We service 200 mm ion implanters at customers' sites and build our own field equipment. We need a transfer arm for the process module: one powered swing axis that carries a wafer between stations in vacuum.

1. Carry one 200 mm SEMI M1 wafer, 53 g, up to 120 °C, lying flat. No metal may touch it. It must seat itself when set down 1.5 mm off centre.
2. Wafer centre 346 mm from the swing axis; wafer underside 84.5 mm below the roof's outer face. Both adjustable on site by ±0.5 mm.
3. Working swing 180° at 120°/s; 10 N·m rated and 20 N·m peak at the arm; repeat within ±0.2 mm at the wafer centre.
4. One swing out and back every 30 s, round the clock.
5. Axis upright, drive on top. The roof is 40 mm thick, with a 60 H7 bore and four M6 threads on a 105 mm circle. Helium leakage below 1×10⁻⁸ mbar·l/s.
6. Room above the roof: 350 mm high, 75 mm from the axis. Inside, the arm lies 65 to 130 mm below the outer face and within 500 mm of the axis.
7. Swinging forward, the wafer enters an opening 15 mm high, centred on its underside. From 180 mm out, anything too thick for it must trail the wafer centre by 100 mm.
8. Our three-phase amplifier gives 48 V, 4 A peak, 120 W, plus 24 V and 5 V. Its cables end in one M16 and three M8 plugs.
9. Unpowered, the arm holds against 10 N·m. A driven full-speed overrun ends undamaged, within 25° of the working range.
10. One fitter changes the drive with hand tools, under vacuum, without electrical setting. Complete arm under 10 kg.
11. Sixty a year, at most €7,000 each and €5,000 for tooling.
12. We machine, grind, weld, print and bend sheet; suppliers cast, forge, extrude, mould, harden, coat and make circuit boards.

## Design

**What the swing asks for**

With the axis upright, gravity puts no torque on the drive; inertia does. I take the link at 1.2 kg, and blade, wrist and wafer at 0.25 kg. About the axis they give 1.2 × 0.371²/3 + 0.25 × 0.36² = 0.09 kg·m². A small motor's rotor, shaft and gear input, seen through a 50:1 reduction, add about 0.15, so I work with 0.24 kg·m². At 120°/s that is 0.53 J. Stopping it in 4° takes 7.5 N·m, inside the rated 10 N·m.

The arm's weight also tips the shaft: about 3.2 N·m.

**A drive that fits over its own flange**

Motor, gear and sensors stay in air. A motor beside the axis, on a belt, would shorten the stack. But a 66 mm motor beside a 60 mm housing reaches 30 + 66 = 96 mm from the axis, and 75 is allowed. So everything stands in one line: flange, limit switches, coupling, gear, motor, brake, feedback. The stack is 312 mm high with its screw heads, and the capped power socket reaches 61 mm from the axis.

**Torque from four amperes**

The motor gives 1.2 N·m at 8 A, so 0.6 N·m at the amplifier's 4 A. Direct drive would be 33 times too weak. At 50:1 the arm gets 30 N·m before losses, and still 20 after losing a third. Full speed is 1,000 rpm, where the motor generates about 16 V of the 48.

A planetary gear with 5 arcminutes of play would move the wafer 0.5 mm. A strain-wave set's teeth mesh with almost no play, and size 17 is rated at 16 N·m, with 34 N·m repeated peak. Its parts must run in line, so its 60 mm ring sits in the housing and stands 3 mm out of it to centre the motor as well. A crossed-roller bearing, 30 × 41 × 5, carries the reducer shaft; ring nuts clamp both its rings without float.

A spring-applied brake of 0.32 N·m on the motor shaft holds 16 N·m at the arm.

**Turning a shaft through the roof**

A lip seal on a 24 mm shaft would slide 75 mm in each full out-and-back swing, or 79 km a year at this duty, and shed wear into the chamber. I use magnetic fluid. Four ring magnets and five ferritic steel poles hold eight fluid rings in a 0.1 mm gap, so each bears about an eighth of a bar. Every pole has its own O-ring, squeezed 20%, so that air can't pass round a stage. The shaft is hardened 420 stainless, which is magnetic.

A 16004 ball bearing sits on each side of the seal, 40.5 mm apart; the tipping moment loads them with about 80 N. Aluminium spacers, 3 mm thick, keep the poles off the bearings. The stack stops 0.5 mm short, so the wave spring loads the balls and not the poles.

This shaft and the reducer shaft each have their own bearings. A double disc coupling joins them and takes up their misalignment.

**A link that trails the wafer**

A straight radial arm could be thick only to 180 mm, leaving a thin blade to span 166 mm to the wafer centre. A cranked link runs behind the wafer and needs a span of only 134 mm. Droop grows with the cube, so the radial blade would sag 1.9 times as much. The blade therefore points along the swing path.

The link is solid 6061, 25 mm thick and tapering to about 12 at the wrist, because the blade hangs to one side and twists it. It screws up against the shaft's end, which sets its height; the hub's bore centres it, and key and clamp carry the torque.

A ceramic blade would be stiffer, but the price aim is against it. I mill the blade from 3.5 mm aluminium and make the droop adjustable. It stands on three jack screws with 0.8 mm of travel either way. A disc spring under the stud's head pulls it down with 690 N. The nearest edge of the jacks' triangle is 6.7 mm from the stud, so the spring holds 4.6 N·m against the blade's 0.3. Swivelling about the stud sets the reach by 1 mm either way, and one screw locks it.

**Holding a wafer without a clamp**

Four turned PPSU supports carry the wafer's edge on ledges 10 mm across; on 8 mm ones, a wafer set down 1.5 mm off centre could have its far edge right at the rim. Their upright feet stand 0.2 mm off its edge, and cones above them catch it up to 2.1 mm aside. A PPSU button under the middle keeps the wafer off the metal. All five are pressed in and can be pushed out from below.

**Running out of travel**

The limit switches open 3° beyond the working range, and the stops follow 9° later. A finger keyed to the shaft meets hard polyurethane buffers on the bearing retainer; after 7° more it meets steel. I estimate 47 N·m at the stop when the motor is still pushing, and under 50 in coupling and gear, to be tested. The coupling is good for 52 N·m and the gear for 70 in a collision.

**Wiring that needs no phase setting**

No cable crosses the swing axis. One M16 socket takes motor and brake; three M8 sockets take thermistor, feedback and limits. A pin clocks the winding, a key the rotor and a flat the commutation magnet, so the Hall signals come out in phase. The encoder's 4,096 counts a motor turn make 0.011 mm at the wafer.

**Sixty a year, cut from stock**

One casting die could use up the tooling money, so the metal pieces are turned, milled or laser-cut. The exception is the motor body, sawn from an extrusion that already has its tie-screw holes. The flange and its neck come from one 304 billet: no weld, no leak there.

**Building and changing it**

Seal, bearings and retainer are built into the flange first and leak-tested, then stop finger and limit board go on. The gear housing follows with the coupling already clamped in it, then the motor's front shield while a straight driver still reaches its screws, then body, brake and feedback. Link and blade are fitted inside the chamber.

To change the drive, the fitter takes off the small socket box, unplugs the limit lead, loosens the coupling's lower clamp through an 18 mm window at one arm angle, and undoes four M5 screws with an angled key. A dead drive is first turned to that angle against its brake: under the lid, the code wheel's hub has a 12 mm hexagon for a socket. The coupling leaves with the drive, which then has 31.5 mm of shaft to clear; over a coupling left behind it would have to rise 58.5 mm. Seal, bearings and stops stay on the roof.

**Check against the brief**

1. Wafer: once seated, it touches only PPSU, met. The cones catch it up to 2.1 mm aside, and at 1.5 mm its far edge still rests on 1 mm of a ledge. Self-seating is to be tested, as is hot running.
2. Position: 346 and 84.5 mm, adjustable by 1 and 0.8 mm, met.
3. Swing 180° and speed: met by calculation. 20 N·m peak: not shown, as it leaves just a third of the 30 N·m for losses; the gear's and seals' have to be worked out. Motor heating at 10 N·m: to be tested. The ±0.2 mm repeat is missed if the wafer moves between its pegs: the widest gap is 117°, so its centre can shift 0.2/cos 58.5° = 0.38 mm. So friction has to hold the wafer where it was set down. Full speed alone takes a coefficient of 2.09² × 0.346/9.81 = 0.15. I set the controller's ramps to 1 s each; they add 2.09 × 0.346/9.81 = 0.07 at right angles, which makes 0.17 in all, to be measured on PPSU; if that grips less, the pads need another plastic. A 180° swing then takes 2.5 s. For the blade alone the repeat is to be tested. The encoder sits before the gear and can't see the gear's error.
4. Duty: 1.05 million cycles a year; gear and bearing life have to be calculated, then tested.
5. Mounting: 59.96 mm neck and four 6.6 mm holes on 105 mm, met. Leakage: to be tested on every seal.
6. Room: 312 mm high and 61 mm out with the sockets capped, met; with the cables plugged in, not shown: the M16 plug and its cable's bend have 75 − 37 = 38 mm, the limits' M8 plug and its bend 75 − 43 = 32 mm, and the plugs' lengths must be asked of the buyer. Inside, the arm lies 76 to 115 mm down and sweeps 446 mm with the wafer, met.
7. Opening: blade and pegs reach at most 5.5 mm from the wafer's underside, of 7.5, and the wrist trails by 115 mm, met.
8. Supply: voltage and plugs met; power draw to be tested.
9. Holding 16 N·m: met. The steel stop comes 19° past the range, met; freedom from damage to be tested.
10. Drive change: room and tools met. No electrical setting: open, as a new drive's encoder index can fall at another arm angle; how home carries over must be settled before release. With its coupling, the drive lifts off within 312 + 31.5 = 343.5 mm of the 350; over a coupling left on the shaft it would take 312 + 58.5 = 370.5 mm. Mass about 8.1 kg by estimate, to be weighed.
11. Cost: not costed; quotes must first be set against €7,000 and €5,000. Stock material, the aluminium blade and the absence of casting dies serve it.

Weak spots: the coupling has little in hand in a driven overrun: a stronger one must go in, unless a full sum of the impact clears it. The retainer's 3 mm dowel would see 47/0.024 = 2.0 kN, or 277 MPa in shear, if screw friction gave no help; it must become a hardened one to ISO 8734. The supports farthest from the wrist droop about 0.2 mm by estimate, which the jacks must take out. With the drive taken off the roof, nothing brakes the arm; a shaft lock has to be added.

design.py (build123d, millimetres) builds the pieces and their assembly, and ends with product, the parts list, where each made piece names the folder of its shop programs. Its other words: bodies: what moves as one, the first standing still; joins: how the copies of a body hold; joints: a tree, each at 0 in the pose drawn; stops: copies that meet at the end of a range; couples: gears, screws, belts and cables; followers: pushed along until they touch; cables: drawn only; order: each copy with the way it comes from, and how far; show: about six seconds of the product at work; stands: false if it is held, hung or bolted down; mounted: what a wall, door or bench holds; part_of: the larger machine; in_place: wound, tied or threaded where it sits; yearly: how many are made in a year; spec: the ratings, loads, sizes and flows of such a product; drives: what moves each axis; tools: tool points with their payload; unit: two parts of one bought reducer or screw. Part 1 of 3:

FILE: design.py
"""Single-axis vacuum swing arm that carries a 200 mm wafer in an ion implanter's process module.

From the vacuum side: blade, wrist, link, hub, magnetic-fluid feedthrough, limit switches, disc
coupling, strain-wave gear, servo motor, brake, feedback. Each piece has its z along the drive axis."""
import math

from build123d import *


# ---------------------------------------------------------------- Pose and travel
MOTOR_ROLL = 15
ARM_ANGLE = -42
STOP_BACK, STOP_FORTH = -27, 177  # swing at the buffers; the controller uses the middle 180
OVERTRAVEL = 9  # from where a limit switch opens to its buffer; braking from full speed takes 4
RATIO = 50

# ---------------------------------------------------------------- Fits and standard parts
SLIP = 0.04  # comes off a spigot or shaft
SPIGOT_PLAY = 0.08  # comes off a large spigot that carries no bearing
CLOSE = 0.02  # comes off a ground seat or a stem that locates
JOURNAL = 0.01  # goes on a ground seat for a bearing, k5, and comes off the crossed rollers' seat, M6
SHRINK = 0.08  # comes off the stator's seat, which is heated to take it
LEAD = 0.5  # lead-in chamfer
EDGE = 0.3  # broken edge
DOWEL_D, DOWEL_L, DOWEL_PRESS = 3, 10, 0.02  # ISO 2338: pressed into one piece, a location fit in the other
DOWEL_SEAT = DOWEL_D - DOWEL_PRESS
PITCH = {2.5: 0.45, 3: 0.5, 4: 0.7, 5: 0.8, 6: 1}
CLEAR = {2.5: 2.7, 3: 3.4, 4: 4.5, 5: 5.5, 6: 6.6}
SINK_D = 6.8  # for an ISO 10642 M3 head
# Bearings: bore, outside, width
SEAL_BEARING = (20, 42, 8)  # 16004
ROLLER_BEARING = (30, 41, 5)  # crossed rollers
FRONT_BEARING = (12, 32, 10)  # 6201
REAR_BEARING = (12, 28, 8)  # 6001
# Lip seals of the gear's grease room: shaft, outside, width
OUTPUT_SEAL = INPUT_SEAL = (18, 24, 3)
# DIN 6885 keys: square, length
HUB_KEY, DOG_KEY, ROTOR_KEY, STUB_KEY, MOTOR_KEY = (6, 14), (5, 22), (5, 20), (5, 14), (3, 10)
KEY_DEPTH = {6: 3.5, 5: 3, 3: 1.8}
KEYWAY_DEPTH = {6: 2.8, 5: 2.3, 3: 1.4}
# DIN 471 circlips: diameter in the groove, outside diameter, thickness
ROTOR_CLIP, BRAKE_CLIP = (11.5, 16, 1), (9.6, 13.6, 1)
CLIP_PLAY = 0.1
SIGNAL_THREAD, POWER_THREAD = (8, 0.5), (16, 1.5)
FEEDBACK_THREAD = (10, 0.75)  # its hole passes the pigtail's two plugs, one after the other
SIGNAL_THREAD_L, POWER_THREAD_L, FEEDBACK_THREAD_L = 6, 6, 5
SIGNAL_COLLAR = 2.5  # a signal socket's collar is this much wider than its thread
# Keyed plugs on the inner leads: width, thickness, length
PHASE_PLUG, BRAKE_PLUG, THERMISTOR_PLUG = (10, 4, 6), (6, 3.5, 6), (4, 2.5, 6)
LIMIT_PINS, HALL_PINS, ENCODER_PINS = 5, 5, 7  # JST SH
SH_PLUG = {pins: (pins + 0.6, 1.9, 5) for pins in (LIMIT_PINS, HALL_PINS, ENCODER_PINS)}
SH_HEADER_T, SH_HEADER_L = 2.9, 4.2
PLUG_PROUD, PLUG_GRIP = 2, 0.08  # what a plug stands out of its socket, and what its ribs give
SPOT_D, SPOT_DEPTH = 14, 0.7  # seat of the feedback socket on the round wall

# ---------------------------------------------------------------- Blade, about the wafer's centre
REACH = 346
BLADE_T = 3.5
BLADE_RIM_R = 109
TONGUE = 35  # half its width
EAR_Y = -48
FORK_Y = 93
BLADE_PLAN = [(TONGUE, EAR_Y), (TONGUE, 115), (14, 115), (10, FORK_Y), (-30, FORK_Y), (-38, 115), (-55, 115),
              (-TONGUE, 79), (-TONGUE, EAR_Y), (-81, EAR_Y), (-101, -61), (-85, -88), (-63, -68), (-43, -86),
              (-52, -115), (54, -115), (46, -87), (59, -80), (78, -95), (101, -61), (81, EAR_Y)]
SIGHT_HOLE, SIGHT_BEVEL = (20, 18), 1  # length, width
BLADE_BEVEL = 0.4
WAFER_D, WAFER_PLAY = 200, 0.2  # SEMI M1
PEG_D, PEG_TIP_D, PEG_FOOT, PEG_H = 4.6, 0.8, 0.8, 5.5  # the cones guide a wafer in from 2 aside, the upright feet hold it
SUPPORT_R = (WAFER_D + PEG_D) / 2 + WAFER_PLAY
SUPPORT_ANGLES = (73, 111, 214, 316)
REST_AT = (0, 18)
LEDGE_D, REST_D, LEDGE_T = 10, 6, 1  # a wafer set down 1.5 aside still has 1 of its far edge on a ledge
STEM_D, STEM_L, STEM_PRESS = 3, 2.8, 0.05  # each pad is pressed in, and pushed out from below when worn
ROOT_NECK = (-16, 31)
# Inside corners: x, y, radius
BLADE_BLENDS = [(TONGUE, EAR_Y, 10), (-TONGUE, EAR_Y, 10), (-TONGUE, 79, 20), (10, FORK_Y, 4), (-30, FORK_Y, 4),
                (-63, -68, 6), (-43, -86, 6), (46, -87, 5), (59, -80, 5), (-16, -107, 3), (-16, -115, 3), (31, -105, 3)]

# ---------------------------------------------------------------- Wrist, about the stud
WRIST_Y = -134
BLOCK_W, BLOCK_L, BLOCK_T, BLOCK_CORNER, BLOCK_BEVEL = 56, 33, 5, 3, 1.5
BLOCK_AT = (3, 2.5)
STUD_HEAD_D, STUD_HEAD_T, STUD_SUNK = 25, 3, 2
STUD_D, STUD_PILOT, STUD_THREAD, STUD_L = 10, 4, 6, 20
STUD_SLOT_W, STUD_SLOT_DEPTH = 2, 1.2
LOCK_AT = (20, 0)
BLADE_SCREWS = [(BLOCK_AT[0] + x, 13.5) for x in (-23, 23)]
# The blade stands on three jack screws, which set its level and height; the stud holds it on them through a disc spring.
# It swivels about the stud to set the reach, and the wrist screw then locks it. Stud and wrist screw lie inside the jacks' triangle.
JACKS, JACK_THREAD, JACK_TIP_D, JACK_L = [(-8, 9), (-8, -9), (27, 0)], (5, 0.5), 3.5, 12
WRIST_GAP, JACK_TRAVEL = 1, 0.8  # between link and blade, and what the jacks take it either way
STUD_SPRING, STUD_SPRING_T = (10.2, 20, 0.95), 0.8  # DIN 2093: bore, outside, fitted height
STUD_PLAY = 0.6  # round the stud in the block, so that only the blade's hole locates
WRIST_DOWEL_AT = (26, -8)  # clocks the blade, and its play leaves 1 mm of reach to set either way

# ---------------------------------------------------------------- Link, about the drive axis
LINK_Z = -90  # its face toward the flange
LINK_T = 25
LINK_BOSS_R = 29
WRIST_AT = (-REACH, WRIST_Y)
LINK_JACKS = [(WRIST_AT[0] + x, WRIST_AT[1] + y) for x, y in JACKS]
# A solid bar, as the blade hangs to one side and twists it. The rounds that its outline runs over: x, y, radius (hollow if negative)
LINK_ROUNDS = [(0, 0, LINK_BOSS_R), (-121, -11, -80), (-179, -68, -80), (*LINK_JACKS[0], 5), (-345, -138, 16), (-173, -85, 100), (-58, -38, 70)]
LINK_TAPER_X, LINK_TAPER = -200, 5
LINK_HOLE_D = 4
LINK_HOLES = [(-251, -167), (-74, -131)]
SIDE_HOLE_AT, SIDE_HOLE_ANGLE, SIDE_HOLE_SINK, SIDE_HOLE_DEPTH = (-105, -106), 134, 7, 8
LINK_BORE = 21  # clears the shaft: only the hub's bore locates the arm
LINK_BORE_DEPTH, LINK_END_T = 14, 5.5  # the bore's floor is screwed against the shaft's end
LINK_SINK_D, LINK_GRIP, DOWEL_VENT_D = 10, 12, 6

# ---------------------------------------------------------------- Hub
SHAFT_D = SEAL_BEARING[0]
HUB_D, HUB_L = 52, 14
HUB_GROOVE_Z, HUB_GROOVE_W, HUB_GROOVE_D = 3.5, 1.5, 50.4
HUB_BOLT_R, HUB_BOLT_ANGLES, HUB_BOLT_DEPTH = 19, (-90, -30, 30, 90), 9.5
HUB_SPIGOT_D, HUB_SPIGOT_L = 30, 3  # centres the link on the hub
HUB_DOWEL_R, HUB_DOWEL_DEPTH, HUB_DOWEL_SLOT = 20, 5, 4.5  # the dowel only clocks the link: its slot is long along the radius
SLIT_W, CLAMP_X, CLAMP_SEAT_Y, CLAMP_SINK_D = 1.5, -18, 7, 9

# ---------------------------------------------------------------- Feedthrough, from the chamber face
FLANGE_D, FLANGE_T = 120, 12
NECK_D, NECK_L = 60, 39  # the chamber's 60 H7 pilot
FLANGE_HOLES = (52.5, 4, 18)  # patterns: radius, count, first angle
FACE_RING = (86.3, 3.53)  # AS568-237, stretched 1% on to the groove's inner wall
FACE_GROOVE_W, FACE_GROOVE_DEPTH = 4.7, 2.7
LIP_T, LIP_BORE, RELIEF_D = 2.5, 27, 36  # a pressing sleeve reaches the inner ring through the lip
BOSS_TOP = 15
SEAL_BORE = SEAL_BEARING[1]
LAND_D, FLUID_GAP, TIP_W = 24, 0.1, 0.5
POLE_BORE = LAND_D + 2 * FLUID_GAP
POLE_W = 3.6
POLE_SPACER_T = 3  # non-magnetic, one at each end of the stack, to keep its flux out of the bearings
STACK_PLAY = 0.5  # the stack stops short of the second bearing, so the spring preloads the balls
POLE_RELIEF, POLE_CONE_D, TIP_ROOT_D = 1, 28, 26.5
POLE_RING, POLE_GROOVE_D, POLE_GROOVE_W = (39.5, 1.5), 39.6, 2  # an O-ring on every pole, so that no air gets round a stage
POLE_GROOVE_Z = (POLE_W - POLE_GROOVE_W) / 2
MAGNET = (27, 41.5, 2)  # bore, outside, width
MAGNETS = 4
LAND_Z = -NECK_L + LIP_T + SEAL_BEARING[2]
STACK_Z = LAND_Z + POLE_SPACER_T
POLE_ZS = [STACK_Z + k * (POLE_W + MAGNET[2]) for k in range(MAGNETS + 1)]
MAGNET_ZS = [z + POLE_W for z in POLE_ZS[:-1]]
STACK_END = POLE_ZS[-1] + POLE_W + POLE_SPACER_T + STACK_PLAY
NUT_Z = STACK_END + SEAL_BEARING[2]
NUT_D, NUT_T, NUT_PITCH = 32, 6, 1  # KM4
SEAL_SPRING = (34, 41, 1.5)  # bore, outside, fitted height
SHAFT_END_D, DOG_Z, SHAFT_TOP = 17, 19.5, 43.5
THREAD_RELIEF_D, THREAD_RELIEF_W, THREAD_RELIEF_Z = 18.4, 2, NUT_Z - 1
SHAFT_BOTTOM, SHAFT_THREAD_DEPTH = LINK_Z - LINK_BORE_DEPTH, 12
HUB_KEY_Z, DOG_KEY_Z = LINK_Z + HUB_L / 2, 31.5

# ---------------------------------------------------------------- Limits; angles count from mid travel
RETAINER_D, RETAINER_T = 53.6, 4
RETAINER_SCREWS, RETAINER_SINK_D, RETAINER_SINK = (24, 3, 60), 7, 2
RETAINER_DOWEL_AT = (RETAINER_SCREWS[0], 0)  # takes the stop's torque into the flange
DOG_R, LOBE_R, DOG_T, DOG_HUB_D, DOG_L = 13.5, 15.8, 6.5, 26, 11
FINGER_W, FINGER_R, RAMP_ANGLE, DOG_BLEND = 8, 26.2, 15, 2.2
HOME_R, HOME_MAGNET, HOME_PLAY = 22, (4, 2), 0.1
# A buffer takes an overrun at full speed with the motor still pushing; after BUFFER_TRAVEL degrees the finger's tip meets the lug's horn.
BUFFER_L, BUFFER_T, BUFFER_BORE, BUFFER_R, BUFFER_TRAVEL = 7, 6, 35, 24.5, 7
HORN_R, HORN_BLEND = 24.8, 2  # the horn's inner face
KEYHOLE_D, BUFFER_TAIL_D = 3, 3.1  # its tail is pressed into a keyhole of its lug
BUFFER_TAIL_AT = (19, FINGER_W / 2 + BUFFER_L + 1)  # along and across the finger
BUFFER_RELIEF_D, BUFFER_RELIEFS = 1.2, [(side * 1.6, -1) for side in (1, -1)]  # clear the corners beside the tail's neck
MID_SWING, HALF_SWING = (STOP_BACK + STOP_FORTH) / 2, (STOP_FORTH - STOP_BACK) / 2
SWITCH_ANGLE, SWITCH_R, SWITCH_BODY = 164, 16.5, (6.5, 8.3, 5.3)
PLUNGER_R, PLUNGER_W, PLUNGER_L, PLUNGER_TIP_R = 1.2, 2.9, 3.5, 14.3
PLUNGER_STROKE, TRIP_LEAD = 2.1, 5  # the switch opens after 0.8, this many degrees before the top of the ramp
TERMINAL_R, TERMINAL_PITCH = 24.2, 2.54
LOBE_ANGLE = SWITCH_ANGLE - HALF_SWING + OVERTRAVEL - TRIP_LEAD
LUG_BORE, LUG_H, LUG_GAP = SEAL_SPRING[0], 8, 0.8  # two lugs back the buffers, and carry the board above their swell
LUG_SCREW_R, LUG_SCREW_ANGLE, LUG_THREAD_DEPTH = 23, 145, 5.5
BOARD_T, LIMIT_BOARD_D, LIMIT_BOARD_BORE = 1.6, 53.2, 28
LIMIT_HEADER_R, LIMIT_HEADER_ANGLE = 25.4, -90  # side entry; its mouth faces the housing's window
LIMIT_BOARD_Z = BOSS_TOP + RETAINER_T + LUG_H
LIMIT_PLUG_Z = LIMIT_BOARD_Z + BOARD_T + SH_HEADER_T / 2
FINGER_ANGLE = MID_SWING + MOTOR_ROLL  # from the keyway; at mid travel the finger points to the sockets' side

# ---------------------------------------------------------------- Drive housing and reducer
MOTOR_Z = 113
HOUSING_D = 60
HOUSING_BORE = 54
FOOT_D, FOOT_T, FOOT_BEVEL, FOOT_BLEND = 88, 5, 1, 1.5
FOOT_SCREWS, FOOT_THREAD_DEPTH = (36.5, 4, 0), 6.3  # the threads stay blind, as they lie inside the O-ring
MOTOR_W, MOTOR_CORNER_D, HEAD_T = 66, 90, 13
MOTOR_SCREWS = (40, 4, 45)
HOUSING_L = MOTOR_Z - FLANGE_T
COUPLING_D, COUPLING_L, COUPLING_HUB, COUPLING_FLANGE_T, COUPLING_SCREW_R = 40, 40, 13, 2.5, 14
DISC_D, DISC_BORE, DISC_T, DISC_GAP, DISC_BUSH_D, DISC_BUSHES = 46, 24, 1, 3, 6, (18, 3, 30)  # its two disc packs
COUPLING_Z = DOG_Z + DOG_L
WINDOW_D, WINDOW_Z = 18, 33  # passes the limit plug, and a key to the coupling's lower clamp
ACCESS_D, ACCESS_Z = 10, COUPLING_Z + COUPLING_L - COUPLING_HUB / 2
CLAMP_TURN = MOTOR_ROLL + math.degrees(math.asin(4 * COUPLING_SCREW_R / (HOUSING_D + HOUSING_BORE)))  # aims both clamp screws at their openings
BULKHEAD_Z, BULKHEAD_BORE, BULKHEAD_T, CUP_ROOM_Z, CUP_ROOM_D = 71, 22, 4.5, 90, 45
# Each ring of the crossed rollers is pressed home against an undercut shoulder, and clamped there by a ring nut.
ROLLER_Z, ROLLER_SHOULDER_D, ROLLER_SHOULDER_BORE, UNDERCUT_W, UNDERCUT = 78.5, 33.5, 37.5, 1, 0.6
RING_THREAD, RING_PITCH, RING_RELIEF_W, RING_NUT_T, INNER_NUT_D = 44, 1, 2, 5.5, 36.5
RING_SLOTS, RING_SLOT_W, RING_SLOT_DEPTH = 4, 3, 1.5  # for a pin socket
RING_NUT_Z = ROLLER_Z + ROLLER_BEARING[2]
RING_RELIEF_Z = RING_NUT_Z - LEAD  # both seats end short of the rings, so that the nuts bear on the rings alone
STUB_Z, STUB_KEY_Z, STUB_END_D, STUB_FLANGE_Z, STUB_PILOT_L = 54.5, 63, SHAFT_END_D, 76, 2.5
GEAR_RING, GEAR_RING_SEAT = (61, 1), 0.75  # O-ring between housing and motor
# The gear's three parts must run in line, so their seats have the set's own sizes: bores H7, shafts ground to h6.
FLEX_Z, FLEX_BOSS_D, FLEX_BOSS_T, FLEX_BORE, FLEX_L, FLEX_WALL = 89.5, 27.2, 3, 10, 26.5, 0.5  # size 17 set
FLEX_SCREWS, FLEX_THREAD_DEPTH = (9.5, 6, 0), 6.3
SPLINE_D, SPLINE_T, TOOTH_D, SPLINE_SCREWS = 60, 6.5, 43.5, (27, 12, 0)
SPLINE_THREAD_DEPTH = 6.5
SPLINE_Z = FLEX_Z + FLEX_L - SPLINE_T
WAVE_D, WAVE_HUB_D, WAVE_Z, WAVE_L, WAVE_BORE = 41.4, INPUT_SEAL[0], 102.5, 19.5, 9

# ---------------------------------------------------------------- Socket box under the housing; x along the axis, z out from the wall
SOCKET_BOX_ENDS, SOCKET_BOX_W, SOCKET_BOX_H, SOCKET_BOX_CORNER = (21.5, 80), 22, 13, 3  # shuts the window and the access hole
LEAD_ROOM_ENDS, LEAD_ROOM_W, LEAD_ROOM_H, LEAD_ROOM_CORNER = (23.5, 52.5), 18, 9.5, 4.5  # holds the limit lead's slack
SOCKET_BOX_SCREWS, SOCKET_BOX_THREAD_DEPTH = [(55.5, 0), (75.5, 0)], 5
LIMIT_SOCKET_AT, LIMIT_SOCKET_H = (38, 0), 2.5

# ---------------------------------------------------------------- Motor
MOTOR_DIAGONAL, MOTOR_EDGE_R = 70, 3
SHIELD_T, BODY_L = 8, 101
SHIELD_RECESS, SHIELD_PILOT_L, SHIELD_BOSS_D, SHIELD_LIP_BORE, BODY_BORE = 5, 3, 48, 26, 55
SEAL_LIP_BORE, SEAL_LIP_T = 22, 1.5  # the shoulder behind the input seal
BODY_Z = MOTOR_Z + SHIELD_T
TIE_SCREWS, TIE_L = (33, 4, 27), 160
FRONT_BEARING_Z = BODY_Z + SHIELD_PILOT_L
PLATE_Z = FRONT_BEARING_Z + FRONT_BEARING[2]
PLATE_D, PLATE_BORE, PLATE_T, PLATE_SCREWS = 48, 26, 4, (20, 4, 45)
STATOR_Z, STATOR_D, STATOR_BORE, STATOR_L, TURNS_D, TURNS_L = 149, 56, 31, 70, 51, 9
ROTOR_D, ROTOR_BORE, ROTOR_SHOULDER_D = 30, 14, 17
# A pin clocks the winding, a key the rotor and a flat the commutation ring, so that the Hall latches need no setting.
STATOR_PIN_Z, STATOR_PIN_L, STATOR_NOTCH = 214, 6, (DOWEL_D + SLIP, 1.5)
TURNS_END = STATOR_Z + STATOR_L + TURNS_L
REAR_Z, REAR_L = BODY_Z + BODY_L, 51
BOX_X, BOX_Z = 37, 23  # the rear shield's connector box
REAR_PILOT_L, TURNS_ROOM_D, WALL_Z, WALL_T, REAR_LIP_BORE, BRAKE_ROOM_D = 2.5, 52, 14, 12, 20, 56
REAR_SPRING = (22, 27.5, 1)
LEAD_SLOT, LEAD_SLOT_R, LEAD_SLOT_ANGLE = (15, 6), 22.3, 110  # passes the winding's leads with their plugs
THERMISTOR_HEADER_D, THERMISTOR_HEADER_RIM, THERMISTOR_HEADER_ANGLE = 6, (7, 1), 65  # in the wall, facing the brake room
THERMISTOR_SOCKET_Z, POWER_SOCKET_Z, SOCKET_Y = 8, 35, 3.5
PHASE_PLUG_Y, BRAKE_PLUG_Y = 2.3, -2.8  # in the power socket's back
BRAKE_D, BRAKE_L, BRAKE_BORE, BRAKE_SCREWS, BRAKE_THREAD_DEPTH = 39, 14, 18.5, (16.5, 3, 0), 7
BRAKE_PLATE_T, BRAKE_DISC_D, BRAKE_DISC_T, BRAKE_GAP = 1.5, 28, 2.2, 0.15
BRAKE_HUB_BORE, BRAKE_HUB_AF, BRAKE_HUB_L = 10, 15, 12  # a hexagon on which the disc slides
BRAKE_Z = REAR_Z + WALL_Z + WALL_T
BRAKE_HUB_Z = BRAKE_Z + LEAD
BRAKE_CLIP_Z = BRAKE_HUB_Z + BRAKE_HUB_L
WAVE_KEY_Z, ROTOR_KEY_Z, BRAKE_KEY_Z = WAVE_Z + WAVE_L / 2, STATOR_Z + STATOR_L / 2, BRAKE_HUB_Z + BRAKE_HUB_L / 2
PLATE_LABEL_T, LABEL_R = 0.5, 2
RATING_PLATE, RATING_PLATE_AT = (47, 23), (8.5, 38)  # across, along; its middle
SERIAL_PLATE, SERIAL_PLATE_Z = (28, 31), 33

# ---------------------------------------------------------------- Rear cover and feedback
COVER_Z = REAR_Z + REAR_L
COVER_D, COVER_L, LID_T = 85, 34, 3
COVER_BORE, COVER_FLOOR, COVER_PILOT_L, COVER_SHAFT_BORE, LID_PILOT_L = 73, 3, 3, 12, 2
LID_SCREWS, LID_THREAD_DEPTH = (39.5, 2, -45), 6
FEEDBACK_SOCKET_Z = 15
FEEDBACK_BOARD_D, FEEDBACK_BOARD_BORE, FEEDBACK_SCREWS, SPACER = 66, 16, [(17, 17), (17, -17)], (3.2, 6, 7)
FEEDBACK_BOARD_Z = COVER_Z + COVER_FLOOR + SPACER[2]
FEEDBACK_HEADER_R, HALL_HEADER_ANGLE, ENCODER_HEADER_ANGLE, HALLS = 27, 102, 77, (11.5, 3, 30)
TAIL_D, TAIL_Z, TAIL_END, TAIL_FLAT = 8, 278, 293, 3.2  # the flat lies this far from the axis, in line with the keys
# The end screw clamps the code wheel and the magnet's steel hub against the tail's shoulder; with it out, both slide off.
HALL_RING_D, HALL_RING_T, HALL_HUB_L = 26, 4, 4.5  # the hub stands proud, so the brittle ring carries no load
WHEEL_D, WHEEL_T, WHEEL_HUB_D, WHEEL_UP, WHEEL_CAP_T = 40, 0.6, 14, 7.5, 2
WHEEL_GRIP_AF, WHEEL_GRIP_L = 12, 4  # a hexagon on the wheel's hub, to turn the rotor by hand against its brake
WHEEL_Z, WHEEL_CAP_Z = TAIL_Z + HALL_HUB_L, TAIL_END + LEAD  # the cap stops short of the shaft's end
READ_HEAD, READ_HEAD_R, READ_HEAD_ANGLE = (12, 16, 10), 15, 180
EAR_SIZE, EAR_T, HEAD_SCREW_AT, HEAD_DOWEL_AT = (13, 7), 2.5, (22, 11.5), (16, 11.5)  # two dowels in the cover locate head and board
HEAD_DOWEL_L, HEAD_DOWEL_HOLE = 16, 3.05
END_THREAD_DEPTH = 10

# ---------------------------------------------------------------- Turned profiles: diameter, z and chamfer, z rising
STEM_PROFILE = [(STEM_D + STEM_PRESS, -STEM_L, EDGE), (STEM_D + STEM_PRESS, 0)]
REST_PROFILE = [*STEM_PROFILE, (REST_D, 0), (REST_D, LEDGE_T)]
SUPPORT_PROFILE = [*STEM_PROFILE, (LEDGE_D, 0), (LEDGE_D, LEDGE_T), (PEG_D, LEDGE_T), (PEG_D, LEDGE_T + PEG_FOOT), (PEG_TIP_D, LEDGE_T + PEG_H)]
STUD_SHANK_L = round(STUD_SPRING[2] + BLOCK_T - STUD_SUNK + BLADE_T + WRIST_GAP + STUD_PILOT - JACK_TRAVEL - LEAD, 1)
STUD_RELIEF_D, STUD_RELIEF_W = 4.6, 1.5
STUD_PROFILE = [(STUD_THREAD, -STUD_L, 0.7), (STUD_THREAD, -STUD_SHANK_L - STUD_RELIEF_W), (STUD_RELIEF_D, -STUD_SHANK_L - STUD_RELIEF_W),
                (STUD_RELIEF_D, -STUD_SHANK_L), (STUD_D - CLOSE, -STUD_SHANK_L, EDGE), (STUD_D - CLOSE, 0), (STUD_HEAD_D, 0), (STUD_HEAD_D, STUD_HEAD_T, LEAD)]
HUB_PROFILE = [(HUB_SPIGOT_D - SLIP, -HUB_SPIGOT_L, LEAD), (HUB_SPIGOT_D - SLIP, 0), (HUB_D, 0, LEAD), (HUB_D, HUB_GROOVE_Z), (HUB_GROOVE_D, HUB_GROOVE_Z),
               (HUB_GROOVE_D, HUB_GROOVE_Z + HUB_GROOVE_W), (HUB_D, HUB_GROOVE_Z + HUB_GROOVE_W), (HUB_D, HUB_L, 1)]
HUB_BORE = [(SHAFT_D, -HUB_SPIGOT_L, LEAD), (SHAFT_D, HUB_L, LEAD)]
LINK_SEAT = [(LINK_BORE, -LINK_BORE_DEPTH), (LINK_BORE, -HUB_SPIGOT_L - LEAD, LEAD), (HUB_SPIGOT_D, -HUB_SPIGOT_L - LEAD), (HUB_SPIGOT_D, 0, LEAD)]
SEAT_Z = -NECK_L + LIP_T
FLANGE_PROFILE = [(NECK_D - SLIP, -NECK_L, 1), (NECK_D - SLIP, 0), (FLANGE_D, 0, LEAD), (FLANGE_D, FLANGE_T, 1),
                  (HOUSING_BORE - SPIGOT_PLAY, FLANGE_T), (HOUSING_BORE - SPIGOT_PLAY, BOSS_TOP, LEAD)]
FLANGE_BORE = [(LIP_BORE, -NECK_L, LEAD), (LIP_BORE, SEAT_Z - LEAD), (RELIEF_D, SEAT_Z - LEAD), (RELIEF_D, SEAT_Z), (SEAL_BORE, SEAT_Z), (SEAL_BORE, BOSS_TOP, LEAD)]
SHAFT_PROFILE = [(SHAFT_D - CLOSE, SHAFT_BOTTOM, LEAD), (SHAFT_D - CLOSE, SEAT_Z - 2), (SHAFT_D + JOURNAL, SEAT_Z - 1), (SHAFT_D + JOURNAL, LAND_Z),
                 (LAND_D, LAND_Z, LEAD), (LAND_D, STACK_END, LEAD), (SHAFT_D + JOURNAL, STACK_END), (SHAFT_D + JOURNAL, THREAD_RELIEF_Z),
                 (THREAD_RELIEF_D, THREAD_RELIEF_Z), (THREAD_RELIEF_D, THREAD_RELIEF_Z + THREAD_RELIEF_W),
                 (SHAFT_D, THREAD_RELIEF_Z + THREAD_RELIEF_W), (SHAFT_D, DOG_Z, 0.7), (SHAFT_END_D - CLOSE, DOG_Z), (SHAFT_END_D - CLOSE, SHAFT_TOP, LEAD)]
POLE_D = SEAL_BORE - SLIP
POLE_PROFILE = [(POLE_D, 0, 0.2), (POLE_D, POLE_GROOVE_Z), (POLE_GROOVE_D, POLE_GROOVE_Z), (POLE_GROOVE_D, POLE_GROOVE_Z + POLE_GROOVE_W),
                (POLE_D, POLE_GROOVE_Z + POLE_GROOVE_W), (POLE_D, POLE_W, 0.2)]
END_POLE_BORE = [(RELIEF_D, 0), (RELIEF_D, POLE_RELIEF), (POLE_CONE_D, POLE_RELIEF), (POLE_BORE, POLE_W - TIP_W), (POLE_BORE, POLE_W)]
POLE_RING_BORE = [(POLE_BORE, 0), (POLE_BORE, TIP_W), (TIP_ROOT_D, TIP_W), (TIP_ROOT_D, POLE_W - TIP_W), (POLE_BORE, POLE_W - TIP_W), (POLE_BORE, POLE_W)]
POLE_SPACER_PROFILE, POLE_SPACER_BORE = ([(d, 0, EDGE), (d, POLE_SPACER_T, EDGE)] for d in (POLE_D, RELIEF_D))
RETAINER_PILOT_L = BOSS_TOP - NUT_Z - SEAL_SPRING[2]
RETAINER_PROFILE = [(POLE_D, -RETAINER_PILOT_L, EDGE), (POLE_D, 0), (RETAINER_D, 0, EDGE), (RETAINER_D, RETAINER_T + LUG_H, EDGE)]
RETAINER_BORE = [(LUG_BORE, -RETAINER_PILOT_L, EDGE), (LUG_BORE, RETAINER_T + LUG_H, EDGE)]
DOG_BORE = [(SHAFT_END_D, 0, LEAD), (SHAFT_END_D, DOG_L, EDGE)]
HOUSING_PROFILE = [(FOOT_D, 0, EDGE), (FOOT_D, FOOT_T, FOOT_BEVEL), (HOUSING_D, FOOT_T), (HOUSING_D, HOUSING_L - HEAD_T),
                   (MOTOR_CORNER_D, HOUSING_L - HEAD_T), (MOTOR_CORNER_D, HOUSING_L)]
GEAR_SEAT_D = GEAR_RING[0] + 2 * GEAR_RING[1]
ROLLER_JOURNAL, ROLLER_SEAT = ROLLER_BEARING[0] + JOURNAL, ROLLER_BEARING[1] - JOURNAL
JOURNAL_UNDERCUT_D, SEAT_UNDERCUT_D = ROLLER_BEARING[0] - UNDERCUT, ROLLER_BEARING[1] + UNDERCUT
JOURNAL_RELIEF_D, SEAT_RELIEF_D = ROLLER_BEARING[0] - 1.5 * RING_PITCH, RING_THREAD + 0.5 * RING_PITCH
UNDERCUT_END, RING_THREAD_Z = ROLLER_Z + UNDERCUT_W, RING_RELIEF_Z + RING_RELIEF_W
HOUSING_INSIDE = [(d, z - FLANGE_T, *c) for d, z, *c in [
    (HOUSING_BORE, FLANGE_T, LEAD), (HOUSING_BORE, BULKHEAD_Z), (OUTPUT_SEAL[1], BULKHEAD_Z, EDGE), (OUTPUT_SEAL[1], BULKHEAD_Z + OUTPUT_SEAL[2]),
    (BULKHEAD_BORE, BULKHEAD_Z + OUTPUT_SEAL[2]), (BULKHEAD_BORE, BULKHEAD_Z + BULKHEAD_T), (ROLLER_SHOULDER_BORE, BULKHEAD_Z + BULKHEAD_T),
    (ROLLER_SHOULDER_BORE, ROLLER_Z), (SEAT_UNDERCUT_D, ROLLER_Z), (SEAT_UNDERCUT_D, UNDERCUT_END), (ROLLER_SEAT, UNDERCUT_END), (ROLLER_SEAT, RING_RELIEF_Z, EDGE),
    (SEAT_RELIEF_D, RING_RELIEF_Z), (SEAT_RELIEF_D, RING_THREAD_Z), (RING_THREAD, RING_THREAD_Z), (RING_THREAD, CUP_ROOM_Z - LEAD), (CUP_ROOM_D, CUP_ROOM_Z),
    (CUP_ROOM_D, SPLINE_Z, EDGE), (SPLINE_D, SPLINE_Z), (SPLINE_D, MOTOR_Z - GEAR_RING_SEAT, EDGE), (GEAR_SEAT_D, MOTOR_Z - GEAR_RING_SEAT), (GEAR_SEAT_D, MOTOR_Z)]]
STUB_PROFILE = [(d, z - FLEX_Z, *c) for d, z, *c in [
    (STUB_END_D - SLIP, STUB_Z, LEAD), (STUB_END_D - SLIP, BULKHEAD_Z - EDGE), (OUTPUT_SEAL[0], BULKHEAD_Z + LEAD), (OUTPUT_SEAL[0], STUB_FLANGE_Z),
    (ROLLER_SHOULDER_D, STUB_FLANGE_Z, EDGE), (ROLLER_SHOULDER_D, ROLLER_Z), (JOURNAL_UNDERCUT_D, ROLLER_Z), (JOURNAL_UNDERCUT_D, UNDERCUT_END),
    (ROLLER_JOURNAL, UNDERCUT_END), (ROLLER_JOURNAL, RING_RELIEF_Z), (JOURNAL_RELIEF_D, RING_RELIEF_Z), (JOURNAL_RELIEF_D, RING_THREAD_Z),
    (ROLLER_BEARING[0], RING_THREAD_Z), (ROLLER_BEARING[0], FLEX_Z, 0.7), (FLEX_BORE, FLEX_Z), (FLEX_BORE, FLEX_Z + STUB_PILOT_L, LEAD)]]
INNER_NUT_PROFILE = [(ROLLER_SHOULDER_D, 0), (INNER_NUT_D, 1), (INNER_NUT_D, RING_NUT_T, EDGE)]
INNER_NUT_BORE = [(ROLLER_BEARING[0], 0), (ROLLER_BEARING[0], RING_NUT_T)]
OUTER_NUT_PROFILE = [(RING_THREAD, 0, 0.7), (RING_THREAD, RING_NUT_T, 0.7)]
OUTER_NUT_BORE = [(ROLLER_SHOULDER_BORE, 0), (ROLLER_SHOULDER_BORE, RING_NUT_T)]
SHIELD_L, INPUT_SEAL_Z = PLATE_Z - MOTOR_Z, SHIELD_RECESS + INPUT_SEAL[2]
SHIELD_PROFILE = [(MOTOR_CORNER_D, 0), (MOTOR_CORNER_D, SHIELD_T), (BODY_BORE - SLIP, SHIELD_T), (BODY_BORE - SLIP, SHIELD_T + SHIELD_PILOT_L, LEAD),
                  (SHIELD_BOSS_D, SHIELD_T + SHIELD_PILOT_L), (SHIELD_BOSS_D, SHIELD_L, LEAD)]
SHIELD_BORE = [(SPLINE_D, 0, LEAD), (SPLINE_D, SHIELD_RECESS), (INPUT_SEAL[1], SHIELD_RECESS, EDGE), (INPUT_SEAL[1], INPUT_SEAL_Z),
               (SEAL_LIP_BORE, INPUT_SEAL_Z), (SEAL_LIP_BORE, INPUT_SEAL_Z + SEAL_LIP_T), (SHIELD_LIP_BORE, INPUT_SEAL_Z + SEAL_LIP_T), (SHIELD_LIP_BORE, FRONT_BEARING_Z - MOTOR_Z),
               (FRONT_BEARING[1], FRONT_BEARING_Z - MOTOR_Z), (FRONT_BEARING[1], SHIELD_L, LEAD)]
BODY_INSIDE = [(BODY_BORE, 0, LEAD), (BODY_BORE, STATOR_Z - BODY_Z), (STATOR_D - SHRINK, STATOR_Z - BODY_Z), (STATOR_D - SHRINK, BODY_L, LEAD)]
ROTOR_GROOVE_Z = FRONT_BEARING_Z - ROTOR_CLIP[2] - CLIP_PLAY
REAR_BEARING_Z = REAR_Z + WALL_Z
ROTOR_SHAFT_Z = WAVE_Z + LEAD
FRONT_JOURNAL, REAR_JOURNAL = FRONT_BEARING[0] + JOURNAL, REAR_BEARING[0] + JOURNAL
BRAKE_SEAT, BRAKE_GROOVE_END = BRAKE_HUB_BORE - SLIP, BRAKE_CLIP_Z + BRAKE_CLIP[2] + CLIP_PLAY
ROTOR_SHAFT_PROFILE = [(d, z - ROTOR_SHAFT_Z, *c) for d, z, *c in [
    (WAVE_BORE, ROTOR_SHAFT_Z, LEAD), (WAVE_BORE, WAVE_Z + WAVE_L), (FRONT_JOURNAL, WAVE_Z + WAVE_L, 0.2), (FRONT_JOURNAL, ROTOR_GROOVE_Z),
    (ROTOR_CLIP[0], ROTOR_GROOVE_Z), (ROTOR_CLIP[0], FRONT_BEARING_Z), (FRONT_JOURNAL, FRONT_BEARING_Z), (FRONT_JOURNAL, PLATE_Z), (ROTOR_SHOULDER_D, PLATE_Z, EDGE),
    (ROTOR_SHOULDER_D, STATOR_Z, EDGE), (ROTOR_BORE - SLIP, STATOR_Z), (ROTOR_BORE - SLIP, REAR_BEARING_Z, 0.2), (REAR_JOURNAL, REAR_BEARING_Z),
    (REAR_JOURNAL, BRAKE_HUB_Z, EDGE), (BRAKE_SEAT, BRAKE_HUB_Z), (BRAKE_SEAT, BRAKE_CLIP_Z), (BRAKE_CLIP[0], BRAKE_CLIP_Z), (BRAKE_CLIP[0], BRAKE_GROOVE_END),
    (BRAKE_SEAT, BRAKE_GROOVE_END), (BRAKE_SEAT, TAIL_Z, EDGE), (TAIL_D - SLIP, TAIL_Z), (TAIL_D - SLIP, TAIL_END, EDGE)]]
REAR_SEAT_END = WALL_Z + REAR_BEARING[2] + REAR_SPRING[2]
REAR_INSIDE = [(TURNS_ROOM_D, -REAR_PILOT_L), (TURNS_ROOM_D, WALL_Z), (REAR_BEARING[1] + SLIP, WALL_Z, LEAD), (REAR_BEARING[1] + SLIP, REAR_SEAT_END), (REAR_LIP_BORE, REAR_SEAT_END),
               (REAR_LIP_BORE, WALL_Z + WALL_T), (BRAKE_ROOM_D, WALL_Z + WALL_T), (BRAKE_ROOM_D, REAR_L, LEAD)]
REAR_PILOT_PROFILE = [(STATOR_D - SHRINK - SLIP, -REAR_PILOT_L, LEAD), (STATOR_D - SHRINK - SLIP, 0)]
COVER_PROFILE = [(BRAKE_ROOM_D - SPIGOT_PLAY, -COVER_PILOT_L, LEAD), (BRAKE_ROOM_D - SPIGOT_PLAY, 0), (COVER_D, 0, 1), (COVER_D, COVER_L, EDGE)]
COVER_INSIDE = [(COVER_SHAFT_BORE, -COVER_PILOT_L), (COVER_SHAFT_BORE, COVER_FLOOR), (COVER_BORE, COVER_FLOOR), (COVER_BORE, COVER_L, LEAD)]
LID_PROFILE = [(COVER_BORE - SPIGOT_PLAY, -LID_PILOT_L, LEAD), (COVER_BORE - SPIGOT_PLAY, 0), (COVER_D, 0, EDGE), (COVER_D, LID_T, LEAD)]


# ================================================================ Helpers
UP = (Align.CENTER, Align.CENTER, Align.MIN)
DOWN = (Align.CENTER, Align.CENTER, Align.MAX)


def polar(r, angle):
    return r * math.cos(math.radians(angle)), r * math.sin(math.radians(angle))


def turned(point, angle):
    return tuple(Vector(*point).rotate(Axis.Z, angle))[:2]


def pattern(r, count, first):
    return [polar(r, first + 360 * k / count) for k in range(count)]


def chamfered(profile, inside=False):
    """A profile's (diameter, z) points with each chamfer drawn out."""
    to_face = -1 if not inside else 1
    points = [(profile[0][0] + to_face, profile[0][1]), *profile, (profile[-1][0] + to_face, profile[-1][1])]
    out = []
    for before, (d, z, *chamfer_size), after in zip(points, points[1:], points[2:]):
        for d1, z1, *_ in (before, after) if chamfer_size else ():
            share = chamfer_size[0] / math.hypot((d1 - d) / 2, z1 - z)
            out.append((d + (d1 - d) * share, z + (z1 - z) * share))
        if not chamfer_size:
            out.append((d, z))
    return out


def half_section(outside, bore=None):
    """The half section of a turned piece, for revolve."""
    inner = chamfered(bore, inside=True) if bore else [(0, outside[0][1]), (0, outside[-1][1])]
    with BuildSketch(Plane.XZ, mode=Mode.PRIVATE) as section:
        Polygon(*[(d / 2, z) for d, z in chamfered(outside) + inner[::-1]], align=None)
    return section.sketch


def bore_section(bore):
    """The half section of a stepped bore, for a revolved cut."""
    return half_section(chamfered(bore, inside=True))


def over_rounds(rounds, inset=0):
    """The outline that runs anticlockwise over a row of rounds, like a belt."""
    rounds = [(Vector(x, y), r - inset) for x, y, r in rounds]
    runs = []
    for (a, ra), (b, rb) in zip(rounds, rounds[1:] + rounds[:1]):
        way = (b - a).normalized().rotate(Axis.Z, math.degrees(math.asin((ra - rb) / (b - a).length)))
        out = Vector(way.Y, -way.X)
        runs.append((a + out * ra, b + out * rb, way))
    with BuildSketch(mode=Mode.PRIVATE) as outline:
        with BuildLine():
            for (start, end, way), following in zip(runs, runs[1:] + runs[:1]):
                Line(start, end)
                TangentArc(end, following[0], tangent=way)
        make_face()
    return outline.sketch


def mouth(z, x=0, y=0, way=(0, 0, 1)):
    """The face that holes are drilled into; way points out of it."""
    return Location(Plane((x, y, z), z_dir=way))


def side_face(z, x, y, way):
    """A face beside the axis; way points out of it, and its x runs along the axis."""
    return Location(Plane((x, y, z), x_dir=(0, 0, 1), z_dir=way))


def from_above(z, places):
    return Locations(*[mouth(z, x, y) for x, y in places])


def from_below(z, places):
    return Locations(*[mouth(z, x, y, (0, 0, -1)) for x, y in places])


def drilled(d, depth):
    Cylinder(d / 2, depth, align=DOWN, mode=Mode.SUBTRACT)


def sunk(d):
    Cone(0, d / 2, d / 2, align=DOWN, mode=Mode.SUBTRACT)


def tapped_blind(d, depth):
    drilled(d, depth)
    drilled(d - PITCH[d], depth + 2 * PITCH[d])


def reamed_blind(d, depth):
    drilled(d, depth)
    drilled(round(d - 0.2, 1), depth + 0.6)


def keyseat(key, shaft_d, z):
    """A round-ended seat for a DIN 6885 key on the +x side of a shaft."""
    with BuildSketch(Plane.YZ.offset(shaft_d / 2 - KEY_DEPTH[key[0]]), mode=Mode.PRIVATE) as seat:
        with Locations((0, z)):
            SlotOverall(key[1], key[0], rotation=90)
    extrude(seat.sketch, amount=key[0], mode=Mode.SUBTRACT)


def keyway(key, bore, z, length):
    """A DIN 6885 keyway on the +x side of a bore."""
    with Locations((0, 0, z)):
        Box(bore / 2 + KEYWAY_DEPTH[key[0]], key[0], length, align=(Align.MIN, Align.CENTER, Align.MIN), mode=Mode.SUBTRACT)


# ================================================================ Outlines that the mill follows
SUPPORTS = [polar(SUPPORT_R, a) for a in SUPPORT_ANGLES]
HUB_BOLTS = [polar(HUB_BOLT_R, a) for a in HUB_BOLT_ANGLES]
LINK_BOLTS = [polar(HUB_BOLT_R, a - ARM_ANGLE) for a in HUB_BOLT_ANGLES]
LINK_LOCK_AT = (WRIST_AT[0] + LOCK_AT[0], WRIST_AT[1] + LOCK_AT[1])
BLADE_LOCK_AT = (LOCK_AT[0], WRIST_Y + LOCK_AT[1])
BLADE_THREADS = [(x, WRIST_Y + y) for x, y in BLADE_SCREWS]
LINK_DOWELS = [polar(HUB_DOWEL_R, -ARM_ANGLE), (WRIST_AT[0] + WRIST_DOWEL_AT[0], WRIST_AT[1] + WRIST_DOWEL_AT[1])]
BLADE_DOWEL_AT = (WRIST_DOWEL_AT[0], WRIST_Y + WRIST_DOWEL_AT[1])
KEYHOLES = [turned((BUFFER_TAIL_AT[0], side * BUFFER_TAIL_AT[1]), side * HALF_SWING) for side in (1, -1)]
LUG_SCREWS = [polar(LUG_SCREW_R, side * LUG_SCREW_ANGLE) for side in (1, -1)]
BOSS_THREAD_DEPTH, BOSS_DOWEL_DEPTH = 7, DOWEL_L - RETAINER_T
HOME_AT = polar(HOME_R, FINGER_ANGLE)
THERMISTOR_HEADER_AT = polar(LEAD_SLOT_R, THERMISTOR_HEADER_ANGLE)
HEAD_SCREWS, HEAD_DOWELS = ([turned((x, side * y), READ_HEAD_ANGLE) for side in (1, -1)] for x, y in (HEAD_SCREW_AT, HEAD_DOWEL_AT))
UNDERSIDE = side_face(0, 0, -HOUSING_D / 2, (0, -1, 0))


def blade_outline():
    with BuildSketch(mode=Mode.PRIVATE) as outline:
        Circle(BLADE_RIM_R)
        Polygon(*BLADE_PLAN, align=None, mode=Mode.INTERSECT)
        with Locations((BLOCK_AT[0], WRIST_Y + BLOCK_AT[1])):
            RectangleRounded(BLOCK_W, BLOCK_L, BLOCK_CORNER)
        with Locations((ROOT_NECK[0], WRIST_Y)):
            Rectangle(ROOT_NECK[1] - ROOT_NECK[0], -WRIST_Y / 2, align=Align.MIN)
        for x, y, r in BLADE_BLENDS:
            fillet(outline.vertices().sort_by_distance((x, y, 0))[0], r)
    return outline.sketch


def dowel_slot():
    with BuildSketch(mode=Mode.PRIVATE) as slot:
        with Locations((HUB_DOWEL_R, 0)):
            SlotOverall(HUB_DOWEL_SLOT, DOWEL_D + CLOSE)
    return slot.sketch


def dog_outline():
    """Cam and stop finger."""
    lobe_end, ramp_end = 180 - LOBE_ANGLE, 180 - LOBE_ANGLE - RAMP_ANGLE
    (lx, ly), (rx, ry) = polar(LOBE_R, lobe_end), polar(DOG_R, ramp_end)
    with BuildSketch(mode=Mode.PRIVATE) as outline:
        with BuildLine():
            ThreePointArc((lx, ly), (-LOBE_R, 0), (lx, -ly))
            Line((lx, -ly), (rx, -ry))
            ThreePointArc((rx, -ry), (DOG_R, 0), (rx, ry))
            Line((rx, ry), (lx, ly))
        make_face()
        Rectangle(FINGER_R, FINGER_W, align=(Align.MAX, Align.CENTER))
        for side in (1, -1):
            fillet(outline.vertices().sort_by_distance((-LOBE_R, side * FINGER_W / 2, 0))[0], DOG_BLEND)
    return outline.sketch.rotate(Axis.Z, FINGER_ANGLE - 180)


def buffer_room(r):
    """What lies within r and in front of a lug's face, with x along the finger as it meets the buffer."""
    face = FINGER_W / 2 + BUFFER_L
    with BuildSketch(mode=Mode.PRIVATE) as room:
        Circle(r)
        Rectangle(RETAINER_D, face, align=Align.MIN, mode=Mode.INTERSECT)
        fillet(room.vertices().sort_by_distance((r, face, 0))[0], HORN_BLEND)
    return room.sketch


def buffer_outline():
    """A piece of the ring between finger and lug, about the middle of its tail."""
    along, across = BUFFER_TAIL_AT
    with BuildSketch(mode=Mode.PRIVATE) as outline:
        with Locations((-along, -across)):
            add(buffer_room(BUFFER_R))
            Circle(BUFFER_BORE / 2, mode=Mode.SUBTRACT)
            Rectangle(2 * RETAINER_D, FINGER_W, mode=Mode.SUBTRACT)
        Circle(BUFFER_TAIL_D / 2)
    return outline.sketch


def lug_wedges():
    """What stays of the retainer's rim: from each horn's tip, round the back of its buffer, to just short of the switch."""
    with BuildSketch(mode=Mode.PRIVATE) as wedges:
        with Locations(Rot(0, 0, HALF_SWING + BUFFER_TRAVEL) * Pos(0, FINGER_W / 2)):
            Rectangle(RETAINER_D, RETAINER_D, align=Align.MIN)
        with Locations(Rot(0, 0, SWITCH_ANGLE) * Pos(0, -SWITCH_BODY[1] / 2 - LUG_GAP)):
            Rectangle(RETAINER_D, RETAINER_D, align=(Align.MIN, Align.MAX), mode=Mode.INTERSECT)
        add(buffer_room(HORN_R), rotation=HALF_SWING, mode=Mode.SUBTRACT)
        mirror(about=Plane.XZ)
    return wedges.sketch

def between(ends, width, corner):
    """A rounded oblong between two places on x."""
    with BuildSketch(mode=Mode.PRIVATE) as outline:
        with Locations((sum(ends) / 2, 0)):
            RectangleRounded(ends[1] - ends[0], width, corner)
    return outline.sketch


def tail_bore():
    """The bore that fits the rotor shaft's tail and its flat."""
    with BuildSketch(mode=Mode.PRIVATE) as bore:
        Circle(TAIL_D / 2)
        with Locations((TAIL_FLAT + CLOSE, 0)):
            Rectangle(TAIL_D, TAIL_D, align=(Align.MIN, Align.CENTER), mode=Mode.SUBTRACT)
    return bore.sketch


def motor_outline():
    """The motor's square with cut corners."""
    with BuildSketch(mode=Mode.PRIVATE) as outline:
        Rectangle(MOTOR_W, MOTOR_W)
        Rectangle(MOTOR_DIAGONAL, MOTOR_DIAGONAL, rotation=45, mode=Mode.INTERSECT)
        fillet(outline.vertices(), MOTOR_EDGE_R)
    return outline.sketch


def box_outline():
    """The motor's outline where the connector box stands out of it."""
    half, cut = MOTOR_W / 2, MOTOR_DIAGONAL / math.sqrt(2) - MOTOR_W / 2
    with BuildSketch(mode=Mode.PRIVATE) as outline:
        Polygon((BOX_X, half), (-cut, half), (-half, cut), (-half, -cut), (-cut, -half), (cut, -half), (BOX_X, BOX_X - half - cut), align=None)
        fillet(outline.vertices(), MOTOR_EDGE_R)
    return outline.sketch


def square_outline():
    with BuildSketch(mode=Mode.PRIVATE) as outline:
        Rectangle(MOTOR_W, MOTOR_W)
        Circle(MOTOR_CORNER_D / 2, mode=Mode.INTERSECT)
    return outline.sketch


# ================================================================ Made pieces: the arm
def make_blade():
    with BuildPart() as blade:
        extrude(blade_outline(), amount=BLADE_T)
        chamfer(blade.edges().group_by(Axis.Z)[-1], BLADE_BEVEL)
        with BuildSketch():
            SlotOverall(*SIGHT_HOLE, rotation=90)
        extrude(amount=BLADE_T, mode=Mode.SUBTRACT)
        chamfer(blade.faces().sort_by(Axis.Z)[-1].inner_wires()[0].edges(), SIGHT_BEVEL)
        with from_above(BLADE_T, [*SUPPORTS, REST_AT]):
            drilled(STEM_D, BLADE_T)
        with from_above(BLADE_T, [BLADE_DOWEL_AT]):
            drilled(CLEAR[DOWEL_D], BLADE_T)
        with from_above(BLADE_T, [(0, WRIST_Y)]):
            drilled(STUD_D, BLADE_T)
        with from_above(BLADE_T, [BLADE_LOCK_AT]):
            drilled(CLEAR[4], BLADE_T)
        with from_above(BLADE_T, BLADE_THREADS):
            drilled(3, BLADE_T)
    return blade.part


def make_edge_support():
    with BuildPart() as support:
        revolve(half_section(SUPPORT_PROFILE), Axis.Z)
    return support.part


def make_centre_rest():
    with BuildPart() as rest:
        revolve(half_section(REST_PROFILE), Axis.Z)
    return rest.part


def make_wrist_block():
    with BuildPart() as block:
        with BuildSketch():
            with Locations(BLOCK_AT):
                RectangleRounded(BLOCK_W, BLOCK_L, BLOCK_CORNER)
        extrude(amount=BLOCK_T)
        chamfer(block.edges().group_by(Axis.Z)[-1], EDGE)
        with BuildSketch(Plane.XZ):
            with Locations(*[(BLOCK_AT[0] + side * BLOCK_W / 2, BLOCK_T) for side in (1, -1)]):
                RegularPolygon(BLOCK_BEVEL, 4)
        extrude(amount=BLOCK_L, both=True, mode=Mode.SUBTRACT)
        with from_above(BLOCK_T, [(0, 0)]):
            drilled(STUD_D + STUD_PLAY, BLOCK_T)
            drilled(STUD_HEAD_D + STUD_PLAY, STUD_SUNK)
        with from_above(BLOCK_T, [LOCK_AT]):
            drilled(CLEAR[4], BLOCK_T)
        with from_above(BLOCK_T, BLADE_SCREWS):
            drilled(CLEAR[3], BLOCK_T)
    return block.part


def make_wrist_stud():
    with BuildPart() as stud:
        revolve(half_section(STUD_PROFILE), Axis.Z)
        with Locations((0, 0, STUD_HEAD_T)):
            Box(STUD_HEAD_D, STUD_SLOT_W, STUD_SLOT_DEPTH, align=DOWN, mode=Mode.SUBTRACT)
    return stud.part


def make_link():
    with BuildPart() as link:
        extrude(over_rounds(LINK_ROUNDS), amount=-LINK_T)
        chamfer(link.edges().group_by(Axis.Z)[-1], LEAD)
        split(bisect_by=Plane((LINK_TAPER_X, 0, -LINK_T), z_dir=(math.tan(math.radians(LINK_TAPER)), 0, 1)))
        revolve(bore_section(LINK_SEAT), Axis.Z, mode=Mode.SUBTRACT)
        with from_below(-LINK_T, [(0, 0)]):
            drilled(CLEAR[5], LINK_T)
            drilled(LINK_SINK_D, LINK_T - LINK_BORE_DEPTH - LINK_END_T)
        with from_above(0, LINK_DOWELS):
            drilled(DOWEL_SEAT, LINK_T)
        with from_below(-LINK_T, LINK_DOWELS[:1]):
            drilled(DOWEL_VENT_D, LINK_T - LINK_GRIP)
        with from_below(-LINK_T, LINK_BOLTS):
            drilled(CLEAR[5], LINK_T)
            drilled(LINK_SINK_D, LINK_T - LINK_GRIP)
        with from_above(0, [WRIST_AT]):
            drilled(STUD_D, STUD_PILOT)
            drilled(STUD_THREAD, LINK_T)
        with from_above(0, [LINK_LOCK_AT]):
            drilled(4, LINK_T)
        with from_above(0, LINK_JACKS):
            drilled(JACK_THREAD[0], LINK_T)
        with from_above(0, LINK_HOLES):
            drilled(LINK_HOLE_D, LINK_T)
        with Locations(mouth(-LINK_T / 2, *SIDE_HOLE_AT, (*polar(1, SIDE_HOLE_ANGLE), 0))):
            drilled(LINK_HOLE_D, SIDE_HOLE_DEPTH)
            sunk(SIDE_HOLE_SINK)
    return link.part


def make_hub():
    with BuildPart() as hub:
        revolve(half_section(HUB_PROFILE, HUB_BORE), Axis.Z)
        keyway(HUB_KEY, SHAFT_D, -HUB_SPIGOT_L, HUB_SPIGOT_L + HUB_L)
        with from_below(0, HUB_BOLTS):
            tapped_blind(5, HUB_BOLT_DEPTH)
        extrude(dowel_slot(), amount=HUB_DOWEL_DEPTH, mode=Mode.SUBTRACT)
        with Locations(mouth(HUB_L / 2, CLAMP_X, HUB_D / 2, (0, 1, 0))):
            drilled(CLAMP_SINK_D, HUB_D / 2 - CLAMP_SEAT_Y)
            drilled(CLEAR[5], HUB_D / 2)
            drilled(5, HUB_D)
        Box(HUB_D / 2, SLIT_W, 2 * HUB_L, align=(Align.MAX, Align.CENTER, Align.CENTER), mode=Mode.SUBTRACT)
    return hub.part


# ================================================================ Made pieces: the feedthrough
def make_flange():
    with BuildPart() as flange:
        revolve(half_section(FLANGE_PROFILE, FLANGE_BORE), Axis.Z)
        with BuildSketch():
            Circle(FACE_RING[0] / 2 + FACE_GROOVE_W)
            Circle(FACE_RING[0] / 2, mode=Mode.SUBTRACT)
        extrude(amount=FACE_GROOVE_DEPTH, mode=Mode.SUBTRACT)
        with from_above(FLANGE_T, pattern(*FLANGE_HOLES)):
            drilled(CLEAR[6], FLANGE_T)
        with from_above(FLANGE_T, pattern(*FOOT_SCREWS)):
            tapped_blind(5, FOOT_THREAD_DEPTH)
        with from_above(BOSS_TOP, pattern(*RETAINER_SCREWS)):
            tapped_blind(3, BOSS_THREAD_DEPTH)
        with from_above(BOSS_TOP, [RETAINER_DOWEL_AT]):
            reamed_blind(DOWEL_SEAT, BOSS_DOWEL_DEPTH)
    return flange.part


def make_output_shaft():
    with BuildPart() as shaft:
        revolve(half_section(SHAFT_PROFILE), Axis.Z)
        keyseat(HUB_KEY, SHAFT_D, HUB_KEY_Z)
        keyseat(DOG_KEY, SHAFT_END_D, DOG_KEY_Z)
        with from_below(SHAFT_BOTTOM, [(0, 0)]):
            tapped_blind(5, SHAFT_THREAD_DEPTH)
    return shaft.part


def make_pole_ring():
    with BuildPart() as pole:
        revolve(half_section(POLE_PROFILE, POLE_RING_BORE), Axis.Z)
    return pole.part


def make_end_pole():
    with BuildPart() as pole:
        revolve(half_section(POLE_PROFILE, END_POLE_BORE), Axis.Z)
    return pole.part


def make_pole_spacer():
    with BuildPart() as spacer:
        revolve(half_section(POLE_SPACER_PROFILE, POLE_SPACER_BORE), Axis.Z)
    return spacer.part
